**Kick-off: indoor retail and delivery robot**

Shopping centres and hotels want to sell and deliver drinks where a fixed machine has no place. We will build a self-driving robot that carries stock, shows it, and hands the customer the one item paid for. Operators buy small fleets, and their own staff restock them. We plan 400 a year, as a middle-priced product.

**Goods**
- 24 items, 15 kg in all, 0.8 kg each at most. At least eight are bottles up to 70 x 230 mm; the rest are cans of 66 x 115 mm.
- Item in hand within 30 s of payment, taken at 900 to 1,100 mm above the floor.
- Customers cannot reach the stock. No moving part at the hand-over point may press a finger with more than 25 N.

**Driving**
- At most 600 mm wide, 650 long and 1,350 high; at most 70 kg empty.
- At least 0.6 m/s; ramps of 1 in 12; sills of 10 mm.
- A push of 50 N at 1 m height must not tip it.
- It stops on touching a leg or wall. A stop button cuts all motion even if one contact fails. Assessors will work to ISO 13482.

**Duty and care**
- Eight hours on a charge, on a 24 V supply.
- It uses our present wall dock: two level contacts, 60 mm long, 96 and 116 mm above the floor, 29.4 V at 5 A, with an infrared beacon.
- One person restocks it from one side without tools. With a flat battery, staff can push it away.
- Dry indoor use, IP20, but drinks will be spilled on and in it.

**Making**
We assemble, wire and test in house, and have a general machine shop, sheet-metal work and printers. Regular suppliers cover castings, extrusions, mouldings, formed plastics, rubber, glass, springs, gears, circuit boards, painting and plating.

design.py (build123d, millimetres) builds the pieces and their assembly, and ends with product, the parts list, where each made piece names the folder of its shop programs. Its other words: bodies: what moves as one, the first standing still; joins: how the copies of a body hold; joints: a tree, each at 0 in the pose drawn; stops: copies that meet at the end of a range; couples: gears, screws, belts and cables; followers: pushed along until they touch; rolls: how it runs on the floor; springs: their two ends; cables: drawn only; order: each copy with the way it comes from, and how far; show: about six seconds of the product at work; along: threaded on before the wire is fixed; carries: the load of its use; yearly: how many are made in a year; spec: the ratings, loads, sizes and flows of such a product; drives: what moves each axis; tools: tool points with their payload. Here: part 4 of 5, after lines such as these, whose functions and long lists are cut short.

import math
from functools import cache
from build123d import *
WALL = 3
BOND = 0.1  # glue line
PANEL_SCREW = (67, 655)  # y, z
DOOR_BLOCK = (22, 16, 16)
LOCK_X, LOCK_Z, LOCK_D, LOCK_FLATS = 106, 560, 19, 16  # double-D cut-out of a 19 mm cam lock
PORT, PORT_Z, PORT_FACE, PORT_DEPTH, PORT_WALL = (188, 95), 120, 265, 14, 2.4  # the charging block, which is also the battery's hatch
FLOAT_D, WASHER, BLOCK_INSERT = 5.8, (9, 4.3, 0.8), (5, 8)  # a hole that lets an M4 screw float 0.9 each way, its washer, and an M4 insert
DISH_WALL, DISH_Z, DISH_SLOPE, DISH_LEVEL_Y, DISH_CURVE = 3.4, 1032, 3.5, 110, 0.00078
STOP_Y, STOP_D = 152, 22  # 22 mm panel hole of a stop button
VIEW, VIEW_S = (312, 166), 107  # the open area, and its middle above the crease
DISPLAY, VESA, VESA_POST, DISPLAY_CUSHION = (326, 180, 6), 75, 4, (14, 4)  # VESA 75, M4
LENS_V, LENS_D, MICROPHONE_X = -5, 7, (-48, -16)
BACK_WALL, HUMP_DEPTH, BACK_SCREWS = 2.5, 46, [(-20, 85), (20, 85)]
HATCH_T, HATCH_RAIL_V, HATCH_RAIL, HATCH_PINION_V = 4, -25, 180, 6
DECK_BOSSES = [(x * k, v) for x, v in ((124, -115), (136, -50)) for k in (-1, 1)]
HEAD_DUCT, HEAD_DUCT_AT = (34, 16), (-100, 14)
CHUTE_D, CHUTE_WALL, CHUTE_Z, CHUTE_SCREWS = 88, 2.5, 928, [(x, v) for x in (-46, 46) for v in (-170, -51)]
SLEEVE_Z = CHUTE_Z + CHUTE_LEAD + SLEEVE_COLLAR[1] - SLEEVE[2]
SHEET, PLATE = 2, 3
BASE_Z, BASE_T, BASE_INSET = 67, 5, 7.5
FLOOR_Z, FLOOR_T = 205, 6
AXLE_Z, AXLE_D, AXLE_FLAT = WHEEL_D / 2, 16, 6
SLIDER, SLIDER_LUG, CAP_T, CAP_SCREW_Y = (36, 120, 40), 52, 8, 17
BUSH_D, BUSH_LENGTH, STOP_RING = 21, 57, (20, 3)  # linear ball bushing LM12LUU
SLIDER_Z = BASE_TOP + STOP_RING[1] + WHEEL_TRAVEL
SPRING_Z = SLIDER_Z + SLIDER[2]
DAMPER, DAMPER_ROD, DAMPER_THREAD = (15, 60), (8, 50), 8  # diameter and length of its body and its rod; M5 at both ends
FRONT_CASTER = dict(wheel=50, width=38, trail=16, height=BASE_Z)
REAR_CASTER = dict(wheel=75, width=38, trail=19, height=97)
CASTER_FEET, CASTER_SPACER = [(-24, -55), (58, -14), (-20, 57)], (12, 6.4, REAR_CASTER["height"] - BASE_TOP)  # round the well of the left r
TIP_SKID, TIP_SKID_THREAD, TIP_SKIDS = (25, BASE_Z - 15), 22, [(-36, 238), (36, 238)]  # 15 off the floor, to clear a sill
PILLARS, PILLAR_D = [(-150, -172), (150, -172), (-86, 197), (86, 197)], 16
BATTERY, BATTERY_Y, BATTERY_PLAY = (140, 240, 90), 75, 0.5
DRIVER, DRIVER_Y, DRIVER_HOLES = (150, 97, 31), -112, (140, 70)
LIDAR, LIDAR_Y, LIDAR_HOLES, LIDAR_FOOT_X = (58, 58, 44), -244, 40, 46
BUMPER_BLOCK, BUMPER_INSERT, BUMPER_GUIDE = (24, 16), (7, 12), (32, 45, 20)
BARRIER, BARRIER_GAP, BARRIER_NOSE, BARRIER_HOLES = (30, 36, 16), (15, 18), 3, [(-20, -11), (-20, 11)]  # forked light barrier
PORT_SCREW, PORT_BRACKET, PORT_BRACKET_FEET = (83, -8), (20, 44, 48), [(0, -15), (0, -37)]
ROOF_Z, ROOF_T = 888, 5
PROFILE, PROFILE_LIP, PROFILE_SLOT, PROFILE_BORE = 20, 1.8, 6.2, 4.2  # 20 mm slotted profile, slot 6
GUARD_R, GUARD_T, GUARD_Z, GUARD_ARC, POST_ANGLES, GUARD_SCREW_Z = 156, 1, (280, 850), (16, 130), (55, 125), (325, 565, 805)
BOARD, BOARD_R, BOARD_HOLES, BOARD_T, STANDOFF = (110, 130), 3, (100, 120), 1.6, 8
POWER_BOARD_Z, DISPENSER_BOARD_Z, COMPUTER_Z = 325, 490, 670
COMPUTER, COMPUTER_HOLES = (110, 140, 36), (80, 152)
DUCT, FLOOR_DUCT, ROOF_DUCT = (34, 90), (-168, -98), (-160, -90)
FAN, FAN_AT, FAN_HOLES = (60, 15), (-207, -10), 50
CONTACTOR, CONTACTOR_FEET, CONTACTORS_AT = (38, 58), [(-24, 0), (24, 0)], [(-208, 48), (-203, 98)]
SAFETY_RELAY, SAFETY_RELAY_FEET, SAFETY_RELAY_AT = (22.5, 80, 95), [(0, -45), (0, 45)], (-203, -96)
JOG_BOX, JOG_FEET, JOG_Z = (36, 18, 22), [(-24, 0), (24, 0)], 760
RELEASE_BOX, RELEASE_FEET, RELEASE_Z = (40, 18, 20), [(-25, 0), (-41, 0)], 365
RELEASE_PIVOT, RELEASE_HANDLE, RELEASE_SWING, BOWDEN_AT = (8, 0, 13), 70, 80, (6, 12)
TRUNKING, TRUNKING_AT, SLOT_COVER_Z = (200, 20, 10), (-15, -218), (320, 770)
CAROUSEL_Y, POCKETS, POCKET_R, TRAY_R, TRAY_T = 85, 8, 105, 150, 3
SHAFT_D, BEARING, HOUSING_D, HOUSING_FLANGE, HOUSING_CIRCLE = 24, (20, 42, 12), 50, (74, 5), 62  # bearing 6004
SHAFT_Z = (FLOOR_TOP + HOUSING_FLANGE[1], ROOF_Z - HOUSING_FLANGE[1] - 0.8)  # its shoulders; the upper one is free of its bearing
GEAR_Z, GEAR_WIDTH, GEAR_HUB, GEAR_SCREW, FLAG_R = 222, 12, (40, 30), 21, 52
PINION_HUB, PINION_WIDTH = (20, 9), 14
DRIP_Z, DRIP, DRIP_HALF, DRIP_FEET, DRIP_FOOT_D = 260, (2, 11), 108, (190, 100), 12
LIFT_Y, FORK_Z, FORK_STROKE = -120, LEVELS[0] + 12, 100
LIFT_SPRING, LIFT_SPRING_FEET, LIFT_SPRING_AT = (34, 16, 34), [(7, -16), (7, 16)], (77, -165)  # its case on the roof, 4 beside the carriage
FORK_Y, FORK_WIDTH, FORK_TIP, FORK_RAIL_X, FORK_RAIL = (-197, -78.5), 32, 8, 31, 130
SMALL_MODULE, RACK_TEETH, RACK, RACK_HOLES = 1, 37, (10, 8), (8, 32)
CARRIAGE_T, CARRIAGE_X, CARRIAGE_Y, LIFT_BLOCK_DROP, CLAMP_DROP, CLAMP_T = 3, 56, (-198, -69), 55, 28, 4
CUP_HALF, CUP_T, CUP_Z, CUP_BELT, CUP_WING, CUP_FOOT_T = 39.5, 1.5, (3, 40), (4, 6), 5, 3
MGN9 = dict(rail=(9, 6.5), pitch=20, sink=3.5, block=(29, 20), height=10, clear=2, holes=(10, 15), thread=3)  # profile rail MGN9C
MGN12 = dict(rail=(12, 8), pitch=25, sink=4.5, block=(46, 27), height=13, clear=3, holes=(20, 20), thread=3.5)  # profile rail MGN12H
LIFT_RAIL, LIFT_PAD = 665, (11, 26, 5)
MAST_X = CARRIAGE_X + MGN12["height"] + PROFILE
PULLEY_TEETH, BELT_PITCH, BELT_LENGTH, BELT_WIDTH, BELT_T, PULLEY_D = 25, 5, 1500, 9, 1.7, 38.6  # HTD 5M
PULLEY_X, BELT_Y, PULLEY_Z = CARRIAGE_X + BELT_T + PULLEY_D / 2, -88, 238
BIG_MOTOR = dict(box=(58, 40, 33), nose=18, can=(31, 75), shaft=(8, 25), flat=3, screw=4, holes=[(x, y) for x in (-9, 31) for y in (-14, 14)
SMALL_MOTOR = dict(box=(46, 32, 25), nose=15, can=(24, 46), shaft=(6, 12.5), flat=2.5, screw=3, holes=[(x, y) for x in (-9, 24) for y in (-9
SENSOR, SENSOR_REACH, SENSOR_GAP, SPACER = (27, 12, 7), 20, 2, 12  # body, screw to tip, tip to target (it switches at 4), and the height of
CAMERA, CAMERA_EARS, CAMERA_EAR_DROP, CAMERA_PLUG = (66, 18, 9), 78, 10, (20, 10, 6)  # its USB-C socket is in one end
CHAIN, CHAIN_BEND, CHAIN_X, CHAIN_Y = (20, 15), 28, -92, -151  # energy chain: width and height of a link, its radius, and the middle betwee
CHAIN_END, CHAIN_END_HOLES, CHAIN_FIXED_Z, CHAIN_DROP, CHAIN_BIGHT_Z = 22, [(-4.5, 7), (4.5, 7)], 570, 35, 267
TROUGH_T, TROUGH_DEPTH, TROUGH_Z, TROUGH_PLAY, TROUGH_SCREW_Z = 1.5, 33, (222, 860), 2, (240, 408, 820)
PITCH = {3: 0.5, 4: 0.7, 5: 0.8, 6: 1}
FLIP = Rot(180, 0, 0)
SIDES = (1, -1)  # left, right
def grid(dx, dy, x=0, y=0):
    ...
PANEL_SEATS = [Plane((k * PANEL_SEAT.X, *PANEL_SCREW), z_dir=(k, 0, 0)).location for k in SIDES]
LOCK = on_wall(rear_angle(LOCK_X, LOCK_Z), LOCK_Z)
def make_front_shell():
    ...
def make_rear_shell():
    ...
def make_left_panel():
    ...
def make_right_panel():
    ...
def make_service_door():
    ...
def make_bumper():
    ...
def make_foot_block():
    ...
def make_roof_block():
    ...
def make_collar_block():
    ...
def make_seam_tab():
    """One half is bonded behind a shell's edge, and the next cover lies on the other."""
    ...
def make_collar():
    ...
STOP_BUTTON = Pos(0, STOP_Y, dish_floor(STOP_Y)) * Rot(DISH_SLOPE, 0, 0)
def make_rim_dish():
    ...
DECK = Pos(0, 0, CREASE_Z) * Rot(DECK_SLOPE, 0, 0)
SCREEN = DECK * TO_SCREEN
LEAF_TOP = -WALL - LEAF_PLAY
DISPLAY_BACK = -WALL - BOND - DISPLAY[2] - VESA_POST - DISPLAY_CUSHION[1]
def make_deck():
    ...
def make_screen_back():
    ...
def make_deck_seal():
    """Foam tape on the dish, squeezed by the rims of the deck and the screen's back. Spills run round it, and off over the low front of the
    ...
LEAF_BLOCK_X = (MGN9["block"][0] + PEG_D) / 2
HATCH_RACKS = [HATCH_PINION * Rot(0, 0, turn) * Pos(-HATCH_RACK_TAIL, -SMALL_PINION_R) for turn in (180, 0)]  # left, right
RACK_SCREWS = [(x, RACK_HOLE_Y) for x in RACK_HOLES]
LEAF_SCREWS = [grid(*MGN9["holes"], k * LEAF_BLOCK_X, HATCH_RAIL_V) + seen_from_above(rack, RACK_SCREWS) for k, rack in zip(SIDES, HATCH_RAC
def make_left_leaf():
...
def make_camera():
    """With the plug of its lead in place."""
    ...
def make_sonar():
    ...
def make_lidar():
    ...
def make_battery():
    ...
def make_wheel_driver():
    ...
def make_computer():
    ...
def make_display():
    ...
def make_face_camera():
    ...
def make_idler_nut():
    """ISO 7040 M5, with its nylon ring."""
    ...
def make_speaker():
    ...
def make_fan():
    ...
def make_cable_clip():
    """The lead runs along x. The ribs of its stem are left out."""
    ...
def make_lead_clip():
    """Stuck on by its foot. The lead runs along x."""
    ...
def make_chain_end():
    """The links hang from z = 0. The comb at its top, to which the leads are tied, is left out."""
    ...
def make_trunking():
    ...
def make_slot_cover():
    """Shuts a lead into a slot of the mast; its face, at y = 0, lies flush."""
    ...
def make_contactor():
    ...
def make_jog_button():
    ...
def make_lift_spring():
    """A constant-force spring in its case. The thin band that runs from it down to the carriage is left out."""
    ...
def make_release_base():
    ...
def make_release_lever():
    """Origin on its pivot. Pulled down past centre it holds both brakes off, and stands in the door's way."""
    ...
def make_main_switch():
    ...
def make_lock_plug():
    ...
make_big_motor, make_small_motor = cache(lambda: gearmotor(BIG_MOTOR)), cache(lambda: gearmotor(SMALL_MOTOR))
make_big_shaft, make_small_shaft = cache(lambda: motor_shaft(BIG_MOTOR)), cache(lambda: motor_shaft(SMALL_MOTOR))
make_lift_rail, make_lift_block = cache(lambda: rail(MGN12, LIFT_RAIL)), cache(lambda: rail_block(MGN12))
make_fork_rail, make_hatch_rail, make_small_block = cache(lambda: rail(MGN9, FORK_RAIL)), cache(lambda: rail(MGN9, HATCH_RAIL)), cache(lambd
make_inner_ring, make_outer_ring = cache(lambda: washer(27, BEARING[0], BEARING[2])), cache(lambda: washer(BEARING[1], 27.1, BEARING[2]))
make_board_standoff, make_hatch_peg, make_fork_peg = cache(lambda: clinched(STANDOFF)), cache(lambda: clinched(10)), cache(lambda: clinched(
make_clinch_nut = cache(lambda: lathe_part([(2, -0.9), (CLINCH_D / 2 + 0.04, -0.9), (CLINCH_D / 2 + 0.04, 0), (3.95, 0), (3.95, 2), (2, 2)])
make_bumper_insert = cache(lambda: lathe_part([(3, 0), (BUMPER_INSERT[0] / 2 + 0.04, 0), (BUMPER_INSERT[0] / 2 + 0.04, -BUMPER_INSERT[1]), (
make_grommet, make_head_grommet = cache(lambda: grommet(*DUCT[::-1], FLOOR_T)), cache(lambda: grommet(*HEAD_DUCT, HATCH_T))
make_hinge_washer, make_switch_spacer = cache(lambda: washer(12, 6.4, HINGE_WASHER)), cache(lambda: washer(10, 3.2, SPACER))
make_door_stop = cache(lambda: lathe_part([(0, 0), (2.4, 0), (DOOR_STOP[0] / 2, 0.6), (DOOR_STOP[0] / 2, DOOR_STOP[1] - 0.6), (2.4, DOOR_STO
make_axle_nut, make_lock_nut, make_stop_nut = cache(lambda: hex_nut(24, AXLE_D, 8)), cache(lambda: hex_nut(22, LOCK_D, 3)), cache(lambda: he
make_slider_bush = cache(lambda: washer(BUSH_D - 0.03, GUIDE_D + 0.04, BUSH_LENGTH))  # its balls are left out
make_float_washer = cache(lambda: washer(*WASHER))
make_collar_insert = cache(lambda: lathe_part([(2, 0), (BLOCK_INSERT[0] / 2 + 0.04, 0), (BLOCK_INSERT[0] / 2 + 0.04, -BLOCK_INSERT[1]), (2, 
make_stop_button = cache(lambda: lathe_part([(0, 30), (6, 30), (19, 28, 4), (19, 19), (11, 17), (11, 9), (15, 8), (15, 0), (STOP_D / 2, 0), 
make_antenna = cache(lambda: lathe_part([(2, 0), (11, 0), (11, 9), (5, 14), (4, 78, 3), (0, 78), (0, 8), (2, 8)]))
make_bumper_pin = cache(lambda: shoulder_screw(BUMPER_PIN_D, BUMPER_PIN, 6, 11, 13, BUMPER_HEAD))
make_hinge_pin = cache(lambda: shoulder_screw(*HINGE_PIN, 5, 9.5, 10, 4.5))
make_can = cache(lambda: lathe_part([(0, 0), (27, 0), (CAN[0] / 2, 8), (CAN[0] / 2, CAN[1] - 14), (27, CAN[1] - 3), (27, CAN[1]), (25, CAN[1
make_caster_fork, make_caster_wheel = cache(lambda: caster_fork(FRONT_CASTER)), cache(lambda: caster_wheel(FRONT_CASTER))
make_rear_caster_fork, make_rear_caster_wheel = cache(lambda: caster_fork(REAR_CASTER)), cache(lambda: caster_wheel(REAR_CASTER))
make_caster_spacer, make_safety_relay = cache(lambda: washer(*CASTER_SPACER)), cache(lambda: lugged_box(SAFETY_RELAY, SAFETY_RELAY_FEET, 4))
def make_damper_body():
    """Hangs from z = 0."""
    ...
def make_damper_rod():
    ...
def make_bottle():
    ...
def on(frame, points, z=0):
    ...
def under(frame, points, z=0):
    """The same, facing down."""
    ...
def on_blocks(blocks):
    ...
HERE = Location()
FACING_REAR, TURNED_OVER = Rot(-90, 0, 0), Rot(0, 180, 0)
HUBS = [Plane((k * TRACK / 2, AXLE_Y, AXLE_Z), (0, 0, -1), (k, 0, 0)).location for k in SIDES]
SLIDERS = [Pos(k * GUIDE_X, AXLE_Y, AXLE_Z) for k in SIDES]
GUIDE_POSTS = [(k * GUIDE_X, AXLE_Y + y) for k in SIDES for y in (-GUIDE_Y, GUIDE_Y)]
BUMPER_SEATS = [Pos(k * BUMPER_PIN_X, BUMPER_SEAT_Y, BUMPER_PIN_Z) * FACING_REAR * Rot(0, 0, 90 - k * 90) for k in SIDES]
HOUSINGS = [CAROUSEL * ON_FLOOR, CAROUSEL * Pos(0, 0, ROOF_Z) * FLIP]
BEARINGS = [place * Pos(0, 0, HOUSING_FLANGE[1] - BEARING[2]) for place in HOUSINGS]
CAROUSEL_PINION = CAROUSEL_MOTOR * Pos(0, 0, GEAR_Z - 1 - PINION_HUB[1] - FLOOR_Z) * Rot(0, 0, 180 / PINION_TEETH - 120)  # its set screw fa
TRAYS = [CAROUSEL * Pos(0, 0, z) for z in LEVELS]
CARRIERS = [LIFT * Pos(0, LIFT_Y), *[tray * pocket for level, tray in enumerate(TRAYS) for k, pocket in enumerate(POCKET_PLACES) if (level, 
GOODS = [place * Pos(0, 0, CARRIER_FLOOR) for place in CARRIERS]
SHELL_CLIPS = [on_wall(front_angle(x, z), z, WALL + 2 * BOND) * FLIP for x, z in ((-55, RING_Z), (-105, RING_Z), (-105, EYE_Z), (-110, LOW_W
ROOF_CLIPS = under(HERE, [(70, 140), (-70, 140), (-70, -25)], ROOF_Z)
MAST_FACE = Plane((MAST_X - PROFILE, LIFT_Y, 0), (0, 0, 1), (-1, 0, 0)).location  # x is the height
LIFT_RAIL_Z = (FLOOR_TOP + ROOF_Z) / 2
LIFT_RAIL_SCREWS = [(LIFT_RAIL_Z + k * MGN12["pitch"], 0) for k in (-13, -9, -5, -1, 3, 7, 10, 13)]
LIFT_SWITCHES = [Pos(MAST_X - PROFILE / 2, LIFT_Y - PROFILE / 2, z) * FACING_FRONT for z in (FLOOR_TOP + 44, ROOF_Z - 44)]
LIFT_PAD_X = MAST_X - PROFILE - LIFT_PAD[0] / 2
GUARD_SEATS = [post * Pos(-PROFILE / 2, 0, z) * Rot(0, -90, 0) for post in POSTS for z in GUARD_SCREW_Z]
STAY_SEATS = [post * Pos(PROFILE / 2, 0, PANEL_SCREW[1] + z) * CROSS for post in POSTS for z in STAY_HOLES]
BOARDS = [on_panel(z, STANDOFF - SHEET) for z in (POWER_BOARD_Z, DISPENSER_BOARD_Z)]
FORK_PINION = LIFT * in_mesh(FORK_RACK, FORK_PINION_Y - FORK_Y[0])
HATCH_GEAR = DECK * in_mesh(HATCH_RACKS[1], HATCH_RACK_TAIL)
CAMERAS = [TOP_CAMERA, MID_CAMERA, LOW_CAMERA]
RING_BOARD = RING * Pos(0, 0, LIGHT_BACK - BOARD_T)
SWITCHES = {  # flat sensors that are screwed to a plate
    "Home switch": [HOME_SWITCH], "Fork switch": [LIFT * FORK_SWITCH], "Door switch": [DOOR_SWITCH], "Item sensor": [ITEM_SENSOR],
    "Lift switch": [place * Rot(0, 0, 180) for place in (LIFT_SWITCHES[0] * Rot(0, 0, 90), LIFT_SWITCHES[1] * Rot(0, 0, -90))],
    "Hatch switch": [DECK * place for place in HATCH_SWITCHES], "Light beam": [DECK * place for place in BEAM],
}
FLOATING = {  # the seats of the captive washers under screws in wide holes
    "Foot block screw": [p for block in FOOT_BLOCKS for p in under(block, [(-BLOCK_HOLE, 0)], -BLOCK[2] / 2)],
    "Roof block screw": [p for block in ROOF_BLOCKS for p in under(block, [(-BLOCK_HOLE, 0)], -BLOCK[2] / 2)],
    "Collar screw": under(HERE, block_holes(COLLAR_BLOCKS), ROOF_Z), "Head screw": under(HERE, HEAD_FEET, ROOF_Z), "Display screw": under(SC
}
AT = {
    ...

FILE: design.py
    "Axle nut": [hub * Pos(0, 0, AXLE_NUT_AT) * FLIP for hub in HUBS], "Stop button": [STOP_BUTTON], "Stop nut": under(STOP_BUTTON, [(0, 0)], -DISH_WALL),

    "Base plate": [Pos(0, 0, BASE_Z)], "Floor plate": [Pos(0, 0, FLOOR_Z)], "Pillar": on(ON_BASE, PILLARS), "Guide post": on(ON_BASE, GUIDE_POSTS),
    "Wheel slider": SLIDERS, "Axle cap": [place * Pos(0, 0, -AXLE_FLAT) * Rot(0, 0, 90 - 90 * k) for place, k in zip(SLIDERS, SIDES)], "Slider bush": on(HERE, GUIDE_POSTS, SLIDER_Z),
    "Stop ring": on(ON_BASE, GUIDE_POSTS) + on(ON_BASE, GUIDE_POSTS, GUIDE_SHOULDER - STOP_RING[1]), "Wheel spring": on(HERE, GUIDE_POSTS, SPRING_Z),
    "Hub stator": HUBS, "Hub wheel": HUBS,
    "Damper body": on(HERE, DAMPERS, FLOOR_Z), "Damper rod": on(HERE, DAMPERS, SPRING_Z),
    "Caster plate": FRONT_CASTERS, "Caster fork": FRONT_CASTERS, "Caster wheel": [place * Pos(caster_axle(FRONT_CASTER)) * CROSS for place in FRONT_CASTERS],
    "Rear caster plate": REAR_CASTERS, "Rear caster fork": REAR_CASTERS, "Rear caster wheel": [place * Pos(caster_axle(REAR_CASTER)) * CROSS for place in REAR_CASTERS],
    "Caster bridge": CASTER_BRIDGES, "Caster spacer": on(ON_BASE, spots(CASTER_BRIDGES, CASTER_FEET)), "Tip skid": under(HERE, TIP_SKIDS, BASE_Z),
    "Battery": on(ON_BASE, [(0, BATTERY_Y)]), "Battery cover": on(ON_BASE, [(0, BATTERY_Y)]), "Battery stop": [BATTERY_STOP], "Wheel driver": on(ON_BASE, [(0, DRIVER_Y)]),
    "Lidar bracket": on(ON_BASE, [(0, LIDAR_Y)]), "Lidar": [Pos(0, LIDAR_Y, LIDAR_Z)],
    "Bumper block": BUMPER_SEATS, "Bumper insert": BUMPER_SEATS, "Bumper pin": BUMPER_SEATS, "Bumper spring": BUMPER_SEATS, "Bumper guide": BUMPER_GUIDES, "Bumper switch": BUMPER_SWITCHES,

    "Frame post": [ON_FLOOR * post for post in POSTS], "Post pin": on(HERE, POST_PINS, FLOOR_Z),
    "Lift mast": on(ON_FLOOR, [(MAST_X, LIFT_Y)]), "Roof plate": [Pos(0, 0, ROOF_Z)], "Board panel": [PANEL],
    "Carousel guard": [CAROUSEL * Pos(0, 0, GUARD_MIDDLE) * turn for turn in (HERE, TURNED_OVER)],
    "Panel stay": [Pos(0, 0, PANEL_SCREW[1]) * turn for turn in (HERE, TURNED_OVER)], "Panel cushion": [place * Pos(0, 0, -WALL - STOP_RING[1]) for place in PANEL_SEATS] + on_blocks(ROOF_BLOCKS),
    "Slot nut": GUARD_SEATS + STAY_SEATS + on(MAST_FACE, LIFT_RAIL_SCREWS) + [place * Rot(0, 0, 90) for place in LIFT_SWITCHES] + on(JOG, JOG_FEET) + on(RELEASE, RELEASE_FEET),
    "Power board": BOARDS[:1], "Dispenser board": BOARDS[1:], "Board standoff": [p for board in BOARDS for p in on(board, grid(*BOARD_HOLES), -STANDOFF)],

    "Clinch nut": under(on_panel(COMPUTER_Z), grid(*COMPUTER_HOLES), -SHEET) + under(HERE, PANEL_HEADS, ROOF_Z - SHEET)
    + [place * Pos(0, 0, -WALL - STOP_RING[1] - SHEET) * FLIP for place in PANEL_SEATS] + [seat * Pos(0, 0, -SHEET) * FLIP for seat in TROUGH_SEATS],
    "Chain trough": [TROUGH], "Chain fixed end": CHAIN_ENDS[:1], "Chain moving end": CHAIN_ENDS[1:], "Lead clip": SHELL_CLIPS + ROOF_CLIPS, "Trunking": on(ON_FLOOR, [TRUNKING_AT]),
    "Slot cover": [Pos(MAST_X + PROFILE / 2, LIFT_Y - PROFILE / 2, SLOT_COVER_Z[0])],
    "Contactor": CONTACTORS, "Safety relay": [ON_SAFETY_RELAY], "Jog button": [JOG], "Release base": [RELEASE], "Release lever": [RELEASE * Pos(RELEASE_PIVOT)],
    "Cable clip": [LIFT * clip for clip in CARRIAGE_CLIPS], "Head grommet": on(DECK * ON_HATCH_PLATE, [HEAD_DUCT_AT]),
    "Computer": [on_panel(COMPUTER_Z)], "Fan": on(ON_FLOOR, [FAN_AT]), "Speaker": SPEAKERS, "Speaker post": on(ON_ROOF, spots(SPEAKERS, SPEAKER_EARS)), "Antenna": on(ON_ROOF, ANTENNAS),
    "Grommet": [plate * Pos(duct) * Rot(0, 0, 90) for plate, duct in ((ON_FLOOR, FLOOR_DUCT), (ON_ROOF, ROOF_DUCT))],

    "Carousel shaft": [CAROUSEL * Pos(0, 0, SHAFT_Z[0])], "Bearing housing": HOUSINGS, "Inner ring": BEARINGS, "Outer ring": BEARINGS,
    "Carousel wheel": [CAROUSEL * Pos(0, 0, GEAR_Z)], "Carousel pinion": [CAROUSEL_PINION], "Pocket tray": TRAYS, "Tray flange": TRAYS,
    "Carousel motor": [CAROUSEL_MOTOR], "Carousel motor shaft": [CAROUSEL_PINION * Pos(0, 0, FLOOR_Z - CAROUSEL_PINION.position.Z)],
    "Drip tray": [CAROUSEL * Pos(0, 0, DRIP_Z)], "Drip foot": on(CAROUSEL * ON_FLOOR, grid(*DRIP_FEET)),
    "Item carrier": CARRIERS, "Bottle": GOODS[1:POCKETS], "Can": GOODS[:1] + GOODS[POCKETS:],

    "Lift rail": on(MAST_FACE, [(LIFT_RAIL_Z, 0)]), "Lift block": on(MAST_FACE, [(FORK_Z - LIFT_BLOCK_DROP, 0)]), "Lift carriage": [LIFT],
    "Lift pad": on(ON_FLOOR, [(LIFT_PAD_X, LIFT_Y)]) + under(HERE, [(LIFT_PAD_X, LIFT_Y)], ROOF_Z),
    "Lift motor bracket": [LIFT_BRACKET], "Lift motor": [LIFT_MOTOR], "Lift motor shaft": [LIFT_MOTOR * Rot(0, 0, 90)], "Lift pulley": [LIFT_MOTOR * Rot(0, 0, 90)],
    "Slip hub": [LIFT_MOTOR * Rot(0, 0, 90)], "Lift spring": [ON_LIFT_SPRING],
    "Lift belt": [Pos(PULLEY_X, BELT_Y, PULLEY_Z) * FACING_FRONT], "Belt clamp": on(LIFT * ON_FLANGE, [(-CLAMP_DROP, BELT_Y)], -CARRIAGE_T - BELT_T),
    "Idler bracket": [IDLER_BRACKET], "Idler sleeve": [IDLER], "Idler wheel": [IDLER], "Idler nut": under(IDLER, [(0, 0)], -PLATE),
    "Fork": [LIFT], "Item cup": [LIFT], "Fork rail": [LIFT * FORK_RAIL_AT], "Fork block": [LIFT * FORK_BLOCK], "Fork peg": on(LIFT, FORK_PEGS, SHELF - CARRIAGE_T),
    "Fork motor": [LIFT * FORK_MOTOR], "Fork motor shaft": [FORK_PINION * Pos(0, 0, -2 - CARRIAGE_T)],
    "Rack": [LIFT * FORK_RACK, *[DECK * rack for rack in HATCH_RACKS]], "Rack pinion": [FORK_PINION, HATCH_GEAR],

    "Head foot": [ON_ROOF], "Head saddle": [ON_HEAD_FOOT], "Hatch plate": [DECK], "Hatch chute": [CHUTE], "Hatch rail": on(DECK * ON_HATCH_PLATE, [(0, HATCH_RAIL_V)]),
    "Hatch block": on(DECK * ON_HATCH_PLATE, [(k * LEAF_BLOCK_X, HATCH_RAIL_V) for k in SIDES]), "Hatch peg": on(DECK * UNDER_HATCH_PLATE, HATCH_PEGS),
    "Throat sleeve": [Pos(0, LIFT_Y, SLEEVE_Z)], "Sleeve ring": [Pos(0, LIFT_Y, SLEEVE_Z)],
    "Hatch motor": [DECK * HATCH_MOTOR], "Hatch motor shaft": [HATCH_GEAR * Pos(0, 0, -2 - HATCH_T)],
    "Slide strip": on(DECK * ON_HATCH_PLATE, [(0, SLIDE_STRIP_V)]), "Rack guide": on(DECK * ON_HATCH_PLATE, [RACK_GUIDE]) + on(LIFT, [FORK_GUIDE], SHELF),
    "Display": on(SCREEN, [(0, VIEW_S)], -WALL - BOND), "Display cushion": on(SCREEN, VESA_HOLES, DISPLAY_BACK), "Face camera": on(DECK, [(0, LENS_V)], 0.2),
    **SWITCHES,
}


def on_washers(name):
    return [place * Pos(0, 0, WASHER[2]) for place in FLOATING[name]]


# A screw that clamps metal to metal gets medium threadlocker. One that passes through ABS, acrylic or PET gets none, for it would craze them: it has a dry nylon patch.
SENSOR_SCREWS = {"Door switch": 35, "Item sensor": 25, "Home switch": 12, "Lift switch": 12}  # the others are 10 long
SCREWS = {  # standard, diameter, length, and the places of the heads
    "Caster screw": ("ISO7380", 5, 8, [p for caster in FRONT_CASTERS + REAR_CASTERS for p in under(caster, CASTER_SCREWS, -3)]),
    "Bridge screw": ("ISO4762", 6, 35, on(HERE, spots(CASTER_BRIDGES, CASTER_FEET), REAR_CASTER["height"] + BASE_T)),
    "Skid screw": ("ISO10642", 5, 25, on(ON_BASE, TIP_SKIDS)),
    "Damper screw": ("ISO4762", 5, 12, on(ON_FLOOR, DAMPERS)),
    "Contactor screw": ("ISO4762", 4, 10, [p for place in CONTACTORS for p in on(place, CONTACTOR_FEET, 3)] + on(ON_SAFETY_RELAY, SAFETY_RELAY_FEET, 3)),
    "Post fitting screw": ("ISO7380", 3, 8, on(JOG, JOG_FEET, 3) + on(RELEASE, RELEASE_FEET, 3)),
    "Trough screw": ("ISO7380", 4, 6, [seat * Pos(0, 0, TROUGH_T) for seat in TROUGH_SEATS]),
    "Chain screw": ("ISO7380", 3, 6, [p for end, t in zip(CHAIN_ENDS, (TROUGH_T, CARRIAGE_T)) for p in on(end * CHAIN_SEAT, CHAIN_END_HOLES, t)]),
    "Base screw": ("ISO4762", 6, 16, under(HERE, PILLARS + GUIDE_POSTS, BASE_Z)),
    "Floor screw": ("ISO4762", 6, 20, on(ON_FLOOR, PILLARS + GUIDE_POSTS)),
    "Axle screw": ("ISO4762", 6, 20, [p for slider in SLIDERS for p in under(slider, CAP_SCREWS, -AXLE_FLAT - CAP_T)]),
    "Battery screw": ("ISO4762", 5, 8, on(ON_BASE, BATTERY_SCREWS, SHEET)),
    "Battery stop screw": ("ISO4762", 4, 8, on(BATTERY_STOP, BATTERY_STOP_FEET, SHEET)),
    "Driver screw": ("ISO4762", 4, 8, on(ON_BASE, grid(*DRIVER_HOLES, 0, DRIVER_Y), 3)),
    "Lidar screw": ("ISO4762", 3, 8, under(Pos(0, LIDAR_Y, LIDAR_Z), grid(LIDAR_HOLES, LIDAR_HOLES), -SHEET)),
    "Lidar foot screw": ("ISO4762", 4, 8, on(ON_BASE * Pos(0, LIDAR_Y), LIDAR_FEET, SHEET)),
    "Bumper guide screw": ("ISO4762", 4, 30, [p for guide in BUMPER_GUIDES for p in on(guide, BUMPER_GUIDE_HOLES, BUMPER_GUIDE[2])]),
    "Bumper switch screw": ("ISO7380", 3, 20, [p for switch in BUMPER_SWITCHES for p in on(switch, BARRIER_HOLES, BARRIER[2])]),
    "Port bracket screw": ("ISO4762", 4, 8, [p for bracket in PORT_BRACKETS for p in on(bracket, PORT_BRACKET_FEET, PLATE)]),
    "Port screw": ("ISO7380", 4, 8, on(PORT_PLACE, PORT_SCREWS, PORT_WALL - PORT_DEPTH)),
    "Strip screw": ("ISO7380", 3, 6, under(PORT_PLACE, STRIP_SCREWS, -WALL)),
    "Terminal screw": ("ISO7380", 3, 4, under(PORT_PLACE, TERMINALS)),
    "Foot block screw": ("ISO4762", 4, 25, on_washers("Foot block screw")),
    "Roof block screw": ("ISO4762", 4, 30, on_washers("Roof block screw")),
    "Collar screw": ("ISO4762", 4, 25, on_washers("Collar screw")),
    "Panel screw": ("ISO10642", 4, 12, PANEL_SEATS),
    "Post foot screw": ("ISO4762", 5, 16, under(HERE, POST_ENDS + MAST_ENDS, FLOOR_Z)),
    "Post head screw": ("ISO4762", 5, 16, on(ON_ROOF, POST_ENDS + MAST_ENDS)),
    "Hinge block screw": ("ISO4762", 5, 16, under(HERE, HINGE_SCREWS[0], FLOOR_Z) + on(ON_ROOF, HINGE_SCREWS[1])),
    "Door arm screw": ("ISO4762", 4, 20, [block * Pos(0, 0, DOOR_BLOCK[2]) for block in DOOR_BLOCKS]),
    "Panel foot screw": ("ISO4762", 4, 8, on(ON_FLOOR, PANEL_FEET, SHEET)),
    "Panel head screw": ("ISO4762", 4, 10, on(ON_ROOF, PANEL_HEADS)),
    "Guard screw": ("ISO7380", 3, 6, [place * Pos(0, 0, GUARD_T + 0.02) for place in GUARD_SEATS]),
    "Stay screw": ("ISO7380", 3, 6, [place * Pos(0, 0, SHEET) for place in STAY_SEATS]),
    "Board screw": ("ISO7380", 3, 6, [p for board in BOARDS for p in on(board, grid(*BOARD_HOLES), BOARD_T)]),
    "Computer screw": ("ISO7380", 4, 6, on(on_panel(COMPUTER_Z), grid(*COMPUTER_HOLES), 2)),
    "Fan screw": ("ISO4762", 4, 20, on(ON_FLOOR, grid(FAN_HOLES, FAN_HOLES, *FAN_AT), FAN[1])),
    "Speaker screw": ("ISO7380", 3, 8, [p for speaker in SPEAKERS for p in on(speaker, SPEAKER_EARS, 2)]),
    "Speaker post screw": ("ISO7380", 3, 12, under(Location(), spots(SPEAKERS, SPEAKER_EARS), ROOF_Z)),
    "Earth screw": ("ISO7380", 4, 6, on(ON_FLOOR, [EARTH_AT])),
    "Antenna screw": ("ISO7380", 4, 10, under(HERE, ANTENNAS, ROOF_Z)),
    "Housing screw": ("ISO4762", 4, 10, [p for housing in HOUSINGS for p in on(housing, HOUSING_HOLES, HOUSING_FLANGE[1])]),
    "Carousel motor screw": ("ISO7380", 4, 12, on(CAROUSEL_MOTOR, BIG_MOTOR["holes"], FLOOR_T)),
    "Pinion set screw": ("ISO4026", 4, 6, [CAROUSEL_PINION * Pos(BIG_MOTOR["flat"] + 6, 0, PINION_HUB[1] / 2) * CROSS]),
    "Wheel cross screw": ("ISO10642", 4, 25, [CAROUSEL * Pos(GEAR_HUB[0] / 2, 0, CROSS_SCREW_Z[0]) * CROSS]),
    "Tray cross screw": ("ISO10642", 4, 35, [tray * TRAY_SEAT for tray in TRAYS]),
    "Tray screw": ("ISO7380", 4, 8, [p for tray in TRAYS for p in on(tray, TRAY_HOLES)]),
    "Home flag": ("ISO7380", 4, 10, under(CAROUSEL, [(FLAG_R, 0)], GEAR_Z)),
    "Drip foot screw": ("ISO4762", 4, 16, under(CAROUSEL, grid(*DRIP_FEET), FLOOR_Z)),
    "Lift rail screw": ("ISO4762", 3, 8, on(MAST_FACE, LIFT_RAIL_SCREWS, MGN12["rail"][1] - MGN12["sink"])),
    "Lift bracket screw": ("ISO4762", 4, 10, on(LIFT_BRACKET, LIFT_BRACKET_FEET, PLATE)),
    "Lift motor screw": ("ISO7380", 4, 10, on(LIFT_MOTOR, BIG_MOTOR["holes"], PLATE)),
    "Pulley set screw": ("ISO4026", 4, 8, [LIFT_MOTOR * Rot(0, 0, 90) * PULLEY_SCREW]),
    "Idler bracket screw": ("ISO4762", 4, 8, on(IDLER_BRACKET, IDLER_BRACKET_FEET, PLATE)),
    "Idler screw": ("ISO4762", 5, 35, on(IDLER, [(0, 0)], IDLER_LENGTH)),
    "Carriage screw": ("ISO4762", 3, 6, on(LIFT * ON_FLANGE, CARRIAGE_SCREWS)),
    "Belt clamp screw": ("ISO4762", 3, 10, under(LIFT * ON_FLANGE, CLAMP_SCREWS, -CARRIAGE_T - BELT_T - CLAMP_T)),
    "Band screw": ("ISO7380", 3, 6, under(LIFT * ON_FLANGE, [BAND_SCREW], -CARRIAGE_T)),
    "Lift spring screw": ("ISO4762", 4, 8, on(ON_LIFT_SPRING, LIFT_SPRING_FEET, 3)),
    "Fork guide screw": ("ISO7380", 3, 10, under(LIFT, [FORK_GUIDE], SHELF - CARRIAGE_T)),
    "Fork rail screw": ("ISO4762", 3, 6, on(LIFT * FORK_RAIL_AT, FORK_RAIL_SCREWS, MGN9["rail"][1] - MGN9["sink"])),
    "Fork motor screw": ("ISO7380", 3, 8, on(LIFT * FORK_MOTOR, SMALL_MOTOR["holes"], CARRIAGE_T)),
    "Fork screw": ("ISO7380", 3, 5, on(LIFT * FORK_BLOCK, grid(*MGN9["holes"]), MGN9["height"] + SHEET)),
    "Fork rack screw": ("ISO7380", 3, 8, on(LIFT * FORK_RACK, RACK_SCREWS, RACK[1] + SHEET)),
    "Cup screw": ("ISO7380", 3, 6, on(LIFT, CUP_FEET, SHELF + CUP_FOOT_T)),
    "Head screw": ("ISO4762", 4, 12, on_washers("Head screw")),
    "Saddle foot screw": ("ISO10642", 4, 10, under(ON_ROOF, SADDLE_FEET)),
    "Saddle head screw": ("ISO7380", 4, 8, on(DECK * ON_HATCH_PLATE, SADDLE_HEADS)),
    "Hatch rail screw": ("ISO4762", 3, 6, on(DECK * ON_HATCH_PLATE, HATCH_RAIL_SCREWS, MGN9["rail"][1] - MGN9["sink"])),
    "Hatch motor screw": ("ISO7380", 3, 8, on(DECK * HATCH_MOTOR, SMALL_MOTOR["holes"], HATCH_T)),
    "Leaf screw": ("ISO10642", 3, 8, on(DECK, LEAF_SCREWS[0][:4] + LEAF_SCREWS[1][:4], LEAF_TOP)),
    "Leaf rack screw": ("ISO10642", 3, 10, on(DECK, LEAF_SCREWS[0][4:] + LEAF_SCREWS[1][4:], LEAF_TOP)),
    "Slide screw": ("ISO7380", 3, 12, under(DECK * UNDER_HATCH_PLATE, spots([Pos(0, SLIDE_STRIP_V)], SLIDE_STRIP_SCREWS) + [RACK_GUIDE])),
    "Chute screw": ("ISO7380", 3, 8, on(DECK * ON_HATCH_PLATE, CHUTE_SCREWS, CHUTE_WALL)),
    "Display screw": ("ISO7380", 4, 14, on_washers("Display screw")),
    "Screen back screw": ("ISO7380", 4, 8, under(SCREEN, BACK_SCREWS, DISPLAY_BACK - HATCH_T - BACK_WALL)),
    "Deck screw": ("TAPPING", 3.5, 13, under(DECK * UNDER_HATCH_PLATE, DECK_BOSSES)),
    "Camera screw": ("TAPPING", 2.9, 9.5, [p for camera in CAMERAS for p in under(camera, CAMERA_SCREWS, -CAMERA[2] - 2)]),
    "Ring screw": ("ISO7380", 3, 8, under(RING_BOARD, RING_SCREWS)),
    "Lock screw": ("ISO7380", 4, 6, under(LOCK, [(0, 0)], -CAM_DEPTH - SHEET)),
    **{name + " screw": ("ISO7380", 3, SENSOR_SCREWS.get(name, 10), [p * Pos(0, 0, SENSOR[2]) for p in places]) for name, places in SWITCHES.items()},
}
AT.update({name: row[3] for name, row in SCREWS.items()})


def placed(name, shape):
    return [place * shape for place in AT[name]]


def screws(name):
    return placed(name, screw(*SCREWS[name][:3]))


if __name__ == "__main__":
    assembly = Compound(children=[
        *placed("Front shell", make_front_shell()),  # Front shell
        *placed("Rear shell", make_rear_shell()),  # Rear shell
        *placed("Left panel", make_left_panel()),  # Left panel
        *placed("Right panel", make_right_panel()),  # Right panel
        *placed("Service door", make_service_door()),  # Service door
        *placed("Bumper", make_bumper()),  # Bumper
        *placed("Collar", make_collar()),  # Collar
        *placed("Rim dish", make_rim_dish()),  # Rim dish
        *placed("Deck", make_deck()),  # Deck
        *placed("Screen back", make_screen_back()),  # Screen back
        *placed("Left leaf", make_left_leaf()),  # Left leaf
        *placed("Right leaf", make_right_leaf()),  # Right leaf
        *placed("Foot block", make_foot_block()),  # Foot block
        *placed("Roof block", make_roof_block()),  # Roof block
        *placed("Collar block", make_collar_block()),  # Collar block
        *placed("Collar insert", make_collar_insert()),  # Collar insert
        *placed("Seam tab", make_seam_tab()),  # Seam tab
        *placed("Deck seal", make_deck_seal()),  # Deck seal
        *placed("Float washer", make_float_washer()),  # Float washer
        *placed("Lidar liner", make_lidar_liner()),  # Lidar liner
        *placed("Top camera holder", make_top_camera_holder()),  # Top camera holder
        *placed("Mid camera holder", make_mid_camera_holder()),  # Mid camera holder
        *placed("Low camera hood", make_low_camera_hood()),  # Low camera hood
        *placed("Camera", make_camera()),  # Camera
        *placed("Top window", make_top_window()),  # Top window
        *placed("Ring bezel", make_ring_bezel()),  # Ring bezel
        *placed("Light ring", make_light_ring()),  # Light ring
        *placed("Ring cap", make_ring_cap()),  # Ring cap
        *placed("Ring board", make_ring_board()),  # Ring board
        *placed("Sonar", make_sonar()),  # Sonar
        *placed("Dock receiver", make_dock_receiver()),  # Dock receiver
        *placed("Lower hinge block", make_lower_hinge_block()),  # Lower hinge block
        *placed("Upper hinge block", make_upper_hinge_block()),  # Upper hinge block
        *placed("Door stop", make_door_stop()),  # Door stop

        *placed("Hinge washer", make_hinge_washer()),  # Hinge washer
        *placed("Hinge pin", make_hinge_pin()),  # Hinge pin
        *placed("Door arm", make_door_arm()),  # Door arm
        *placed("Door block", make_door_block()),  # Door block
        *placed("Door keeper", make_door_keeper()),  # Door keeper
        *placed("Door rib", make_door_rib()),  # Door rib
        *placed("Lock barrel", make_lock_barrel()),  # Lock barrel
        *placed("Lock plug", make_lock_plug()),  # Lock plug
        *placed("Lock nut", make_lock_nut()),  # Lock nut
        *placed("Lock cam", make_lock_cam()),  # Lock cam
        *placed("Switch spacer", make_switch_spacer()),  # Switch spacer
        *placed("Charging block", make_charging_block()),  # Charging block
        *placed("Port bracket", make_port_bracket()),  # Port bracket
        *placed("Charging strip", make_charging_strip()),  # Charging strip
        *placed("Main switch", make_main_switch()),  # Main switch
        *placed("Axle nut", make_axle_nut()),  # Axle nut
        *placed("Stop button", make_stop_button()),  # Stop button
        *placed("Stop nut", make_stop_nut()),  # Stop nut
        *placed("Base plate", make_base_plate()),  # Base plate
        *placed("Floor plate", make_floor_plate()),  # Floor plate
        *placed("Pillar", make_pillar()),  # Pillar
        *placed("Guide post", make_guide_post()),  # Guide post
        *placed("Wheel slider", make_wheel_slider()),  # Wheel slider
        *placed("Axle cap", make_axle_cap()),  # Axle cap
        *placed("Slider bush", make_slider_bush()),  # Slider bush
        *placed("Stop ring", make_stop_ring()),  # Stop ring
        *placed("Wheel spring", make_wheel_spring()),  # Wheel spring
        *placed("Hub stator", make_hub_stator()),  # Hub stator
        *placed("Hub wheel", make_hub_wheel()),  # Hub wheel
        *placed("Caster plate", make_caster_plate()),  # Caster plate
        *placed("Caster fork", make_caster_fork()),  # Caster fork
        *placed("Caster wheel", make_caster_wheel()),  # Caster wheel
        *placed("Rear caster plate", make_caster_plate()),  # Rear caster plate
        *placed("Rear caster fork", make_rear_caster_fork()),  # Rear caster fork
        *placed("Rear caster wheel", make_rear_caster_wheel()),  # Rear caster wheel
        *placed("Caster bridge", make_caster_bridge()),  # Caster bridge
        *placed("Caster spacer", make_caster_spacer()),  # Caster spacer
        *placed("Tip skid", make_tip_skid()),  # Tip skid
        *placed("Damper body", make_damper_body()),  # Damper body
        *placed("Damper rod", make_damper_rod()),  # Damper rod
        *placed("Battery", make_battery()),  # Battery
        *placed("Battery cover", make_battery_cover()),  # Battery cover
        *placed("Battery stop", make_battery_stop()),  # Battery stop
        *placed("Wheel driver", make_wheel_driver()),  # Wheel driver
        *placed("Lidar bracket", make_lidar_bracket()),  # Lidar bracket
        *placed("Lidar", make_lidar()),  # Lidar
        *placed("Bumper block", make_bumper_block()),  # Bumper block
        *placed("Bumper insert", make_bumper_insert()),  # Bumper insert
        *placed("Bumper pin", make_bumper_pin()),  # Bumper pin
        *placed("Bumper spring", make_bumper_spring()),  # Bumper spring
        *placed("Bumper guide", make_bumper_guide()),  # Bumper guide
        *placed("Frame post", make_frame_post()),  # Frame post
        *placed("Post pin", make_door_stop()),  # Post pin
        *placed("Lift mast", make_lift_mast()),  # Lift mast
        *placed("Roof plate", make_roof_plate()),  # Roof plate
        *placed("Board panel", make_board_panel()),  # Board panel
        *placed("Carousel guard", make_carousel_guard()),  # Carousel guard
        *placed("Panel stay", make_panel_stay()),  # Panel stay
        *placed("Panel cushion", make_panel_cushion()),  # Panel cushion
        *placed("Slot nut", make_slot_nut()),  # Slot nut
        *placed("Power board", make_power_board()),  # Power board
        *placed("Dispenser board", make_dispenser_board()),  # Dispenser board
        *placed("Board standoff", make_board_standoff()),  # Board standoff
        *placed("Clinch nut", make_clinch_nut()),  # Clinch nut
        *placed("Cable clip", make_cable_clip()),  # Cable clip
        *placed("Lead clip", make_lead_clip()),  # Lead clip
        *placed("Trunking", make_trunking()),  # Trunking
        *placed("Slot cover", make_slot_cover()),  # Slot cover
        *placed("Chain trough", make_chain_trough()),  # Chain trough
        *placed("Chain fixed end", make_chain_end()),  # Chain fixed end
        *placed("Chain moving end", make_chain_end()),  # Chain moving end
        *placed("Contactor", make_contactor()),  # Contactor
        *placed("Safety relay", make_safety_relay()),  # Safety relay
        *placed("Jog button", make_jog_button()),  # Jog button
        *placed("Release base", make_release_base()),  # Release base
        *placed("Release lever", make_release_lever()),  # Release lever
        *placed("Head grommet", make_head_grommet()),  # Head grommet
        *placed("Computer", make_computer()),  # Computer
        *placed("Fan", make_fan()),  # Fan
        *placed("Speaker", make_speaker()),  # Speaker
        *placed("Speaker post", make_speaker_post()),  # Speaker post
        *placed("Antenna", make_antenna()),  # Antenna
        *placed("Grommet", make_grommet()),  # Grommet
        *placed("Carousel shaft", make_carousel_shaft()),  # Carousel shaft
        *placed("Bearing housing", make_bearing_housing()),  # Bearing housing
        *placed("Inner ring", make_inner_ring()),  # Inner ring
        *placed("Outer ring", make_outer_ring()),  # Outer ring
        *placed("Carousel wheel", make_carousel_wheel()),  # Carousel wheel
        *placed("Carousel pinion", make_carousel_pinion()),  # Carousel pinion
        *placed("Pocket tray", make_pocket_tray()),  # Pocket tray
        *placed("Tray flange", make_tray_flange()),  # Tray flange
        *placed("Carousel motor", make_big_motor()),  # Carousel motor
        *placed("Carousel motor shaft", make_big_shaft()),  # Carousel motor shaft
        *placed("Drip tray", make_drip_tray()),  # Drip tray
        *placed("Drip foot", make_drip_foot()),  # Drip foot
        *placed("Item carrier", make_item_carrier()),  # Item carrier
        *placed("Bottle", make_bottle()),  # Bottle
        *placed("Can", make_can()),  # Can
        *placed("Lift rail", make_lift_rail()),  # Lift rail
        *placed("Lift block", make_lift_block()),  # Lift block
        *placed("Lift carriage", make_lift_carriage()),  # Lift carriage
        *placed("Lift pad", make_lift_pad()),  # Lift pad
        *placed("Lift motor bracket", make_lift_motor_bracket()),  # Lift motor bracket
        *placed("Lift motor", make_big_motor()),  # Lift motor
        *placed("Lift motor shaft", make_big_shaft()),  # Lift motor shaft
        *placed("Lift pulley", make_lift_pulley()),  # Lift pulley
        *placed("Slip hub", make_slip_hub()),  # Slip hub
        *placed("Lift spring", make_lift_spring()),  # Lift spring
        *placed("Lift belt", make_lift_belt()),  # Lift belt
        *placed("Belt clamp", make_belt_clamp()),  # Belt clamp
        *placed("Idler bracket", make_idler_bracket()),  # Idler bracket
        *placed("Idler sleeve", make_idler_sleeve()),  # Idler sleeve
        *placed("Idler wheel", make_idler_wheel()),  # Idler wheel
        *placed("Idler nut", make_idler_nut()),  # Idler nut
        *placed("Fork", make_fork()),  # Fork
        *placed("Item cup", make_item_cup()),  # Item cup
        *placed("Fork rail", make_fork_rail()),  # Fork rail
        *placed("Fork block", make_small_block()),  # Fork block
        *placed("Fork peg", make_fork_peg()),  # Fork peg
        *placed("Fork motor", make_small_motor()),  # Fork motor
        *placed("Fork motor shaft", make_small_shaft()),  # Fork motor shaft
        *placed("Rack", make_rack()),  # Rack
        *placed("Rack pinion", make_rack_pinion()),  # Rack pinion
        *placed("Head saddle", make_head_saddle()),  # Head saddle
        *placed("Head foot", make_head_foot()),  # Head foot
        *placed("Hatch plate", make_hatch_plate()),  # Hatch plate
        *placed("Hatch chute", make_hatch_chute()),  # Hatch chute
        *placed("Throat sleeve", make_throat_sleeve()),  # Throat sleeve
        *placed("Sleeve ring", make_sleeve_ring()),  # Sleeve ring
        *placed("Hatch rail", make_hatch_rail()),  # Hatch rail
        *placed("Hatch block", make_small_block()),  # Hatch block
        *placed("Hatch peg", make_hatch_peg()),  # Hatch peg
        *placed("Hatch motor", make_small_motor()),  # Hatch motor
        *placed("Hatch motor shaft", make_small_shaft()),  # Hatch motor shaft
        *placed("Slide strip", make_slide_strip()),  # Slide strip
        *placed("Rack guide", make_rack_guide()),  # Rack guide
        *placed("Display", make_display()),  # Display
        *placed("Display cushion", make_display_cushion()),  # Display cushion
        *placed("Face camera", make_face_camera()),  # Face camera
        *placed("Bumper switch", make_bumper_switch()),  # Bumper switch
        *placed("Home switch", make_flat_sensor()),  # Home switch
        *placed("Fork switch", make_flat_sensor()),  # Fork switch
        *placed("Door switch", make_flat_sensor()),  # Door switch
        *placed("Lift switch", make_flat_sensor()),  # Lift switch
        *placed("Hatch switch", make_flat_sensor()),  # Hatch switch
        *placed("Light beam", make_flat_sensor()),  # Light beam
        *placed("Item sensor", make_flat_sensor()),  # Item sensor
        *screws("Caster screw"),  # Caster screw
        *screws("Bridge screw"),  # Bridge screw
        *screws("Skid screw"),  # Skid screw
        *screws("Damper screw"),  # Damper screw
        *screws("Contactor screw"),  # Contactor screw
        *screws("Post fitting screw"),  # Post fitting screw
        *screws("Trough screw"),  # Trough screw
        *screws("Chain screw"),  # Chain screw
        *screws("Item sensor screw"),  # Item sensor screw
        *screws("Base screw"),  # Base screw
        *screws("Floor screw"),  # Floor screw
        *screws("Axle screw"),  # Axle screw
        *screws("Battery screw"),  # Battery screw
        *screws("Battery stop screw"),  # Battery stop screw
        *screws("Driver screw"),  # Driver screw
        *screws("Lidar screw"),  # Lidar screw
        *screws("Lidar foot screw"),  # Lidar foot screw
        *screws("Bumper guide screw"),  # Bumper guide screw
        *screws("Port screw"),  # Port screw
        *screws("Port bracket screw"),  # Port bracket screw
        *screws("Strip screw"),  # Strip screw
        *screws("Terminal screw"),  # Terminal screw
        *screws("Foot block screw"),  # Foot block screw
        *screws("Roof block screw"),  # Roof block screw
        *screws("Collar screw"),  # Collar screw
        *screws("Panel screw"),  # Panel screw
        *screws("Post foot screw"),  # Post foot screw
        *screws("Post head screw"),  # Post head screw
        *screws("Hinge block screw"),  # Hinge block screw
        *screws("Door arm screw"),  # Door arm screw
        *screws("Panel foot screw"),  # Panel foot screw
        *screws("Panel head screw"),  # Panel head screw
        *screws("Guard screw"),  # Guard screw
        *screws("Stay screw"),  # Stay screw
        *screws("Board screw"),  # Board screw
        *screws("Computer screw"),  # Computer screw
        *screws("Fan screw"),  # Fan screw
        *screws("Speaker screw"),  # Speaker screw
        *screws("Speaker post screw"),  # Speaker post screw
        *screws("Earth screw"),  # Earth screw
        *screws("Antenna screw"),  # Antenna screw
        *screws("Housing screw"),  # Housing screw
        *screws("Carousel motor screw"),  # Carousel motor screw
        *screws("Pinion set screw"),  # Pinion set screw
        *screws("Wheel cross screw"),  # Wheel cross screw
        *screws("Tray cross screw"),  # Tray cross screw
        *screws("Tray screw"),  # Tray screw
        *screws("Home flag"),  # Home flag
        *screws("Drip foot screw"),  # Drip foot screw
        *screws("Lift rail screw"),  # Lift rail screw
        *screws("Lift bracket screw"),  # Lift bracket screw
        *screws("Lift motor screw"),  # Lift motor screw
        *screws("Pulley set screw"),  # Pulley set screw
        *screws("Idler bracket screw"),  # Idler bracket screw
        *screws("Idler screw"),  # Idler screw
        *screws("Carriage screw"),  # Carriage screw
        *screws("Belt clamp screw"),  # Belt clamp screw
        *screws("Band screw"),  # Band screw
        *screws("Lift spring screw"),  # Lift spring screw
        *screws("Fork guide screw"),  # Fork guide screw
        *screws("Fork rail screw"),  # Fork rail screw
        *screws("Fork motor screw"),  # Fork motor screw
        *screws("Fork screw"),  # Fork screw
        *screws("Fork rack screw"),  # Fork rack screw
        *screws("Cup screw"),  # Cup screw
        *screws("Head screw"),  # Head screw
        *screws("Saddle foot screw"),  # Saddle foot screw
        *screws("Saddle head screw"),  # Saddle head screw
        *screws("Hatch rail screw"),  # Hatch rail screw
        *screws("Hatch motor screw"),  # Hatch motor screw
        *screws("Leaf screw"),  # Leaf screw
        *screws("Leaf rack screw"),  # Leaf rack screw
        *screws("Slide screw"),  # Slide screw
        *screws("Chute screw"),  # Chute screw
        *screws("Display screw"),  # Display screw
        *screws("Screen back screw"),  # Screen back screw
        *screws("Deck screw"),  # Deck screw
        *screws("Camera screw"),  # Camera screw
        *screws("Ring screw"),  # Ring screw
        *screws("Lock screw"),  # Lock screw
        *screws("Bumper switch screw"),  # Bumper switch screw
        *screws("Home switch screw"),  # Home switch screw
        *screws("Fork switch screw"),  # Fork switch screw
        *screws("Door switch screw"),  # Door switch screw
        *screws("Lift switch screw"),  # Lift switch screw
        *screws("Hatch switch screw"),  # Hatch switch screw
        *screws("Light beam screw"),  # Light beam screw
    ])


# ---------------------------------------------------------------- the list of pieces

GREY, WHITE, LILAC, BLACK, BARE = "#bdbdbd plastic", "#f4f4f4 plastic", "#b4b2f0 plastic", "#1c1c1c plastic", "aluminium"
MADE = {
    ("ABS", GREY): ["Front shell", "Rear shell", "Left panel", "Right panel", "Service door", "Foot block", "Roof block", "Collar block", "Seam tab", "Door block", "Door keeper", "Bumper block"],
    ("ABS", "#9a9085 plastic"): ["Bumper"],
    ("ABS", WHITE): ["Collar", "Deck", "Screen back", "Pocket tray", "Hatch chute"],
    ("ABS", LILAC): ["Rim dish", "Left leaf", "Right leaf"],
    ("ABS", BLACK): ["Ring bezel", "Ring cap", "Charging block"],
    ("ABS", "#8f8f8f plastic"): ["Lidar liner"],
    ("PP", "#8c8c8c plastic"): ["Drip tray", "Item carrier"],
    ("PET", "clear"): ["Carousel guard"],
    ("PA12", BLACK): ["Top camera holder", "Mid camera holder"],
    ("PA12", "#6e6e6e plastic"): ["Low camera hood"],
    ("PA12", WHITE): ["Item cup", "Throat sleeve", "Sleeve ring"],
    ("acrylic", "#20262b plastic"): ["Top window"],
    ("acrylic", "#45e6e0 plastic"): ["Light ring"],
    ("acetal (POM)", WHITE): ["Bumper guide", "Carousel wheel", "Rack pinion", "Slide strip", "Rack guide", "Tip skid"],
    ("rubber", "black rubber"): ["Stop ring", "Panel cushion", "Lift pad"],
    ("foam", "black rubber"): ["Display cushion"],
    ("mild steel S235", "zinc steel"): ["Base plate", "Caster bridge", "Axle cap", "Door arm", "Hatch plate", "Head saddle", "Head foot"],
    ("galvanised steel DX51D", "zinc steel"): ["Battery cover", "Battery stop", "Lidar bracket", "Panel stay", "Lock cam", "Board panel", "Lift motor bracket", "Idler bracket", "Port bracket"],
    ("stainless steel 430", "stainless steel"): ["Lift carriage", "Fork"],  # ferritic, for the proximity switches to see them
    ("steel C45", "steel"): ["Guide post"],
    ("steel C45", "blackened steel"): ["Carousel pinion", "Rack"],
    ("stainless steel 303", "stainless steel"): ["Carousel shaft"],
    ("spring steel", "steel"): ["Wheel spring", "Bumper spring"],
    ("aluminium 5052-H32", BARE): ["Floor plate", "Roof plate", "Chain trough"],
    ("aluminium 6061-T6", BARE): ["Pillar", "Wheel slider", "Bearing housing", "Tray flange", "Drip foot", "Speaker post", "Lower hinge block", "Upper hinge block"],
    ("aluminium 6063-T6", BARE): ["Frame post", "Lift mast", "Door rib"],
    ("brass C360", "nickel"): ["Charging strip"],
    ("FR4", "#1f6b3a plastic"): ["Power board", "Dispenser board", "Ring board"],
}


def thread(d, points, top, bottom, male=False, pitch=None):
    return [{"male": male, "d": d, "pitch": pitch or PITCH[d], "from": [x, y, top], "to": [x, y, bottom]} for x, y in points]


def unit(label, finish, **parts):
    """The parts of one bought unit, each with its grams, or with its grams and threads."""
    rows = {name.replace("_", " "): row if isinstance(row, tuple) else (row, None) for name, row in parts.items()}
    return {name: {"bought": label, "finish": finish, "grams": grams, **({"threads": threads} if threads else {})} for name, (grams, threads) in rows.items()}


CENTRE = [(0, 0)]
BIG_THREADS, SMALL_THREADS = (thread(size["screw"], size["holes"], 0, -9) for size in (BIG_MOTOR, SMALL_MOTOR))
BLOCK_THREADS = [thread(3, grid(*size["holes"]), size["height"], size["height"] - size["thread"]) for size in (MGN12, MGN9)]
CHAIN_THREADS = [{"male": False, "d": 3, "pitch": PITCH[3], "from": [x, -CHAIN[1] / 2, z], "to": [x, 4 - CHAIN[1] / 2, z]} for x, z in CHAIN_END_HOLES]
BOUGHT = {
    **unit("hub motor 6.5 inch 24 V 200 W, 5 N m, with 1024 line encoder and spring-applied brake of 4 N m with Bowden hand release", "black rubber", Hub_wheel=1400,
           Hub_stator=(2000, thread(AXLE_D, CENTRE, AXLE_NUT_AT + 2, AXLE_END, male=True, pitch=1.5))),
    **unit("twin-wheel swivel castor 50 mm, 400 N", BLACK, Caster_plate=110, Caster_fork=60, Caster_wheel=90),
    **unit("twin-wheel swivel castor 75 mm, 600 N", BLACK, Rear_caster_plate=110, Rear_caster_fork=80, Rear_caster_wheel=150),
    **unit("hydraulic damper 15 x 60, stroke 25, 2 N s/mm both ways, M5 ends", "steel", Damper_body=(45, thread(5, CENTRE, 0, -DAMPER_THREAD)),
           Damper_rod=(20, thread(5, CENTRE, 0, -DAMPER_THREAD, male=True))),
    **unit("over-centre hand lever for two Bowden cables", "#d8b020 plastic", Release_base=35, Release_lever=15),
    **unit("worm gear motor 24 V 20 W 60:1, single-start and self-locking, 50 rpm, 1 N m, with encoder", "steel", Carousel_motor=(370, BIG_THREADS), Carousel_motor_shaft=15),
    **unit("worm gear motor 24 V 45 W 60:1, single-start and self-locking, 100 rpm, 1.2 N m, with encoder", "steel", Lift_motor=(370, BIG_THREADS), Lift_motor_shaft=15),
    **unit("worm gear motor 24 V 4 W 100:1, 64 rpm, 0.2 N m, with encoder", "steel", Fork_motor=(150, SMALL_THREADS), Fork_motor_shaft=6),
    **unit("worm gear motor 24 V 1.5 W 150:1, 42 rpm, 0.1 N m, stalls at 0.18 N m, with encoder", "steel", Hatch_motor=(150, SMALL_THREADS), Hatch_motor_shaft=6),
    **unit(f"linear guide MGN12H, rail {LIFT_RAIL}", "steel", Lift_rail=430, Lift_block=(54, BLOCK_THREADS[0])),
    **unit(f"linear guide MGN9C, rail {FORK_RAIL}", "steel", Fork_rail=49, Fork_block=(16, BLOCK_THREADS[1])),
    **unit(f"linear guide MGN9C with two blocks, rail {HATCH_RAIL}", "steel", Hatch_rail=68, Hatch_block=(16, BLOCK_THREADS[1])),
    **unit("timing pulley HTD 5M, 25 teeth, on a friction slip hub set to 0.4 N m, bore 8", BARE, Lift_pulley=36,
           Slip_hub=(55, [{"male": False, "d": 4, "pitch": PITCH[4], "from": [PULLEY_HUB / 2, 0, PULLEY_FACE - 3.5], "to": [4, 0, PULLEY_FACE - 3.5]}])),
    **unit("toothed idler HTD 5M, 25 teeth, on ball bearings", BARE, Idler_sleeve=14, Idler_wheel=42),
    **unit(f"timing belt HTD {BELT_LENGTH}-5M-{BELT_WIDTH}", "black rubber", Lift_belt=50),
    **unit("belt clamp plate HTD 5M", BARE, Belt_clamp=5),
    **unit("constant-force spring 11 N, 700 long, with a band 12 wide, in a case with two lugs", BLACK, Lift_spring=45),
    **unit("linear ball bushing LM12LUU, 12 x 21 x 57", "steel", Slider_bush=80),
    **unit("slot nut M3 for slot 6, with spring ball", "zinc steel", Slot_nut=(2, thread(3, CENTRE, -0.4, -5))),
    **unit(f"shoulder screw ISO 7379 8 x {BUMPER_PIN} M6", "blackened steel", Bumper_pin=(35, thread(6, CENTRE, 0, -11, male=True))),
    **unit("shoulder screw 6 x 8 M5", "blackened steel", Hinge_pin=(5, thread(5, CENTRE, 0, -9.5, male=True))),
    **unit("nylon spacer 10 x 3.2 x 12", WHITE, Switch_spacer=1),
    **unit("steel spacer 12 x 6.4 x 25", "zinc steel", Caster_spacer=16),
    **unit("push-in cable clip for 4 mm, nylon, with a ribbed stem", BLACK, Cable_clip=0.5),
    **unit("self-adhesive cable clip for 3 mm, nylon", BLACK, Lead_clip=0.5),
    **unit("self-adhesive cable trunking 20 x 10, PVC", WHITE, Trunking=16),
    **unit("cover strip for slot 6, PP", BLACK, Slot_cover=5),
    **unit("energy chain 20 x 15, radius 28, 400 long, with end brackets and tie combs", BLACK, Chain_fixed_end=(30, CHAIN_THREADS), Chain_moving_end=(30, CHAIN_THREADS)),
    **unit("cam lock 19 mm, quarter turn", "chrome", Lock_barrel=(22, thread(LOCK_D, CENTRE, 0, -18, True, 1)), Lock_plug=(20, thread(4, CENTRE, -CAM_DEPTH - SHEET + 0.1, 9 - CAM_DEPTH - SHEET))),
    **unit("lock nut M19 x 1", "zinc steel", Lock_nut=(3, thread(LOCK_D, CENTRE, 3, 0, pitch=1))),
    **unit("emergency stop button 22 mm, latching, 2 NC, 24 V 5 A", "#c8201a plastic", Stop_button=(40, thread(STOP_D, CENTRE, 0, -16, True, 1))),
    **unit("panel nut M22 x 1", BLACK, Stop_nut=(2, thread(STOP_D, CENTRE, 5, 0, pitch=1))),
    **unit("lithium battery pack 24 V 35 Ah, 60 A, of 49 cells 21700, with protection board, thermistor and CAN gauge", "#27407a plastic", Battery=5300),
    **unit("two-channel hub servo driver 24 V 2 x 30 A peak, 2 x 15 A steady, CAN, with two brake outputs and two stop inputs", "#2b2b2b paint", Wheel_driver=420),
    **unit("sealed DC contactor 80 A, coil 24 V 3 W with varistor, with mirror contact", BLACK, Contactor=140),
    **unit("two-channel safety relay 24 V 2 W, for 19 to 30 V, force-guided, 2 NO and 1 NC, with feedback loop", "#d8b020 plastic", Safety_relay=150),
    **unit("hold-to-run push button 24 V, 1 NO, in a slim box for 20 mm profile", "#2f8f4a plastic", Jog_button=20),
    **unit("planar lidar 12 V 3 W, 25 m", BLACK, Lidar=(260, thread(3, grid(LIDAR_HOLES, LIDAR_HOLES), 0, 8))),
    **unit("fanless computer 12 V 20 W with Wi-Fi, 4G, CAN, RS-485, amplifier and inertial sensor", "#2b2b2b paint", Computer=650),
    **unit("touch display 14 inch 12 V 8 W, VESA 75", "#d5dde6 plastic", Display=(620, thread(4, grid(VESA, VESA), -DISPLAY[2] - VESA_POST, 7 - DISPLAY[2] - VESA_POST))),
    **unit("depth camera USB 5 V 2 W", BLACK, Camera=35),
    **unit("camera module USB 5 V 0.5 W with two microphones", BLACK, Face_camera=3),
    **unit("ultrasonic sensor 5 V 0.1 W, RS-485, with through socket", "#b0b0b0 plastic", Sonar=14),
    **unit("infrared dock receiver 5 V 0.1 W, RS-485, with through socket", BLACK, Dock_receiver=6),
    **unit("boxed speaker 4 ohm 3 W", BLACK, Speaker=28),
    **unit("antenna for Wi-Fi and 4G, screw mount", BLACK, Antenna=(24, thread(4, CENTRE, 0, 8))),
    **unit("fan 60 x 15, 12 V 1.5 W", BLACK, Fan=35),
    **unit("oval grommet 90 x 34", "black rubber", Grommet=6),
    **unit("oval grommet 34 x 16", "black rubber", Head_grommet=2),
    **unit("flat inductive proximity switch 24 V 0.2 W, for 10 to 30 V, 4 mm ahead", BLACK, Hatch_switch=6, Door_switch=6),
    **unit("flat inductive proximity switch 24 V 0.2 W, for 10 to 30 V, 4 mm upward", BLACK, Home_switch=6, Fork_switch=6, Lift_switch=6),
    **unit("flat through-beam light sensor 24 V 0.3 W, for 10 to 30 V", BLACK, Light_beam=6),
    **unit("flat convergent light sensor 24 V 0.3 W, for 10 to 30 V, 5 to 30 mm ahead, for clear and bright goods", BLACK, Item_sensor=6),
    **unit("forked light barrier 24 V 0.4 W, for 10 to 30 V, on while lit", BLACK, Bumper_switch=18),
    **unit("self-adhesive foam tape, closed-cell EPDM, 3 x 1.6", "black rubber", Deck_seal=1),
    "Can": {"bought": "drinks can 330 ml", "finish": "#c43b35 paint", "material": "aluminium", "grams": 350, "prop": True},
    "Bottle": {"bought": "water bottle 500 ml", "finish": "#a8d4ee plastic", "material": "PET", "grams": 520, "prop": True},
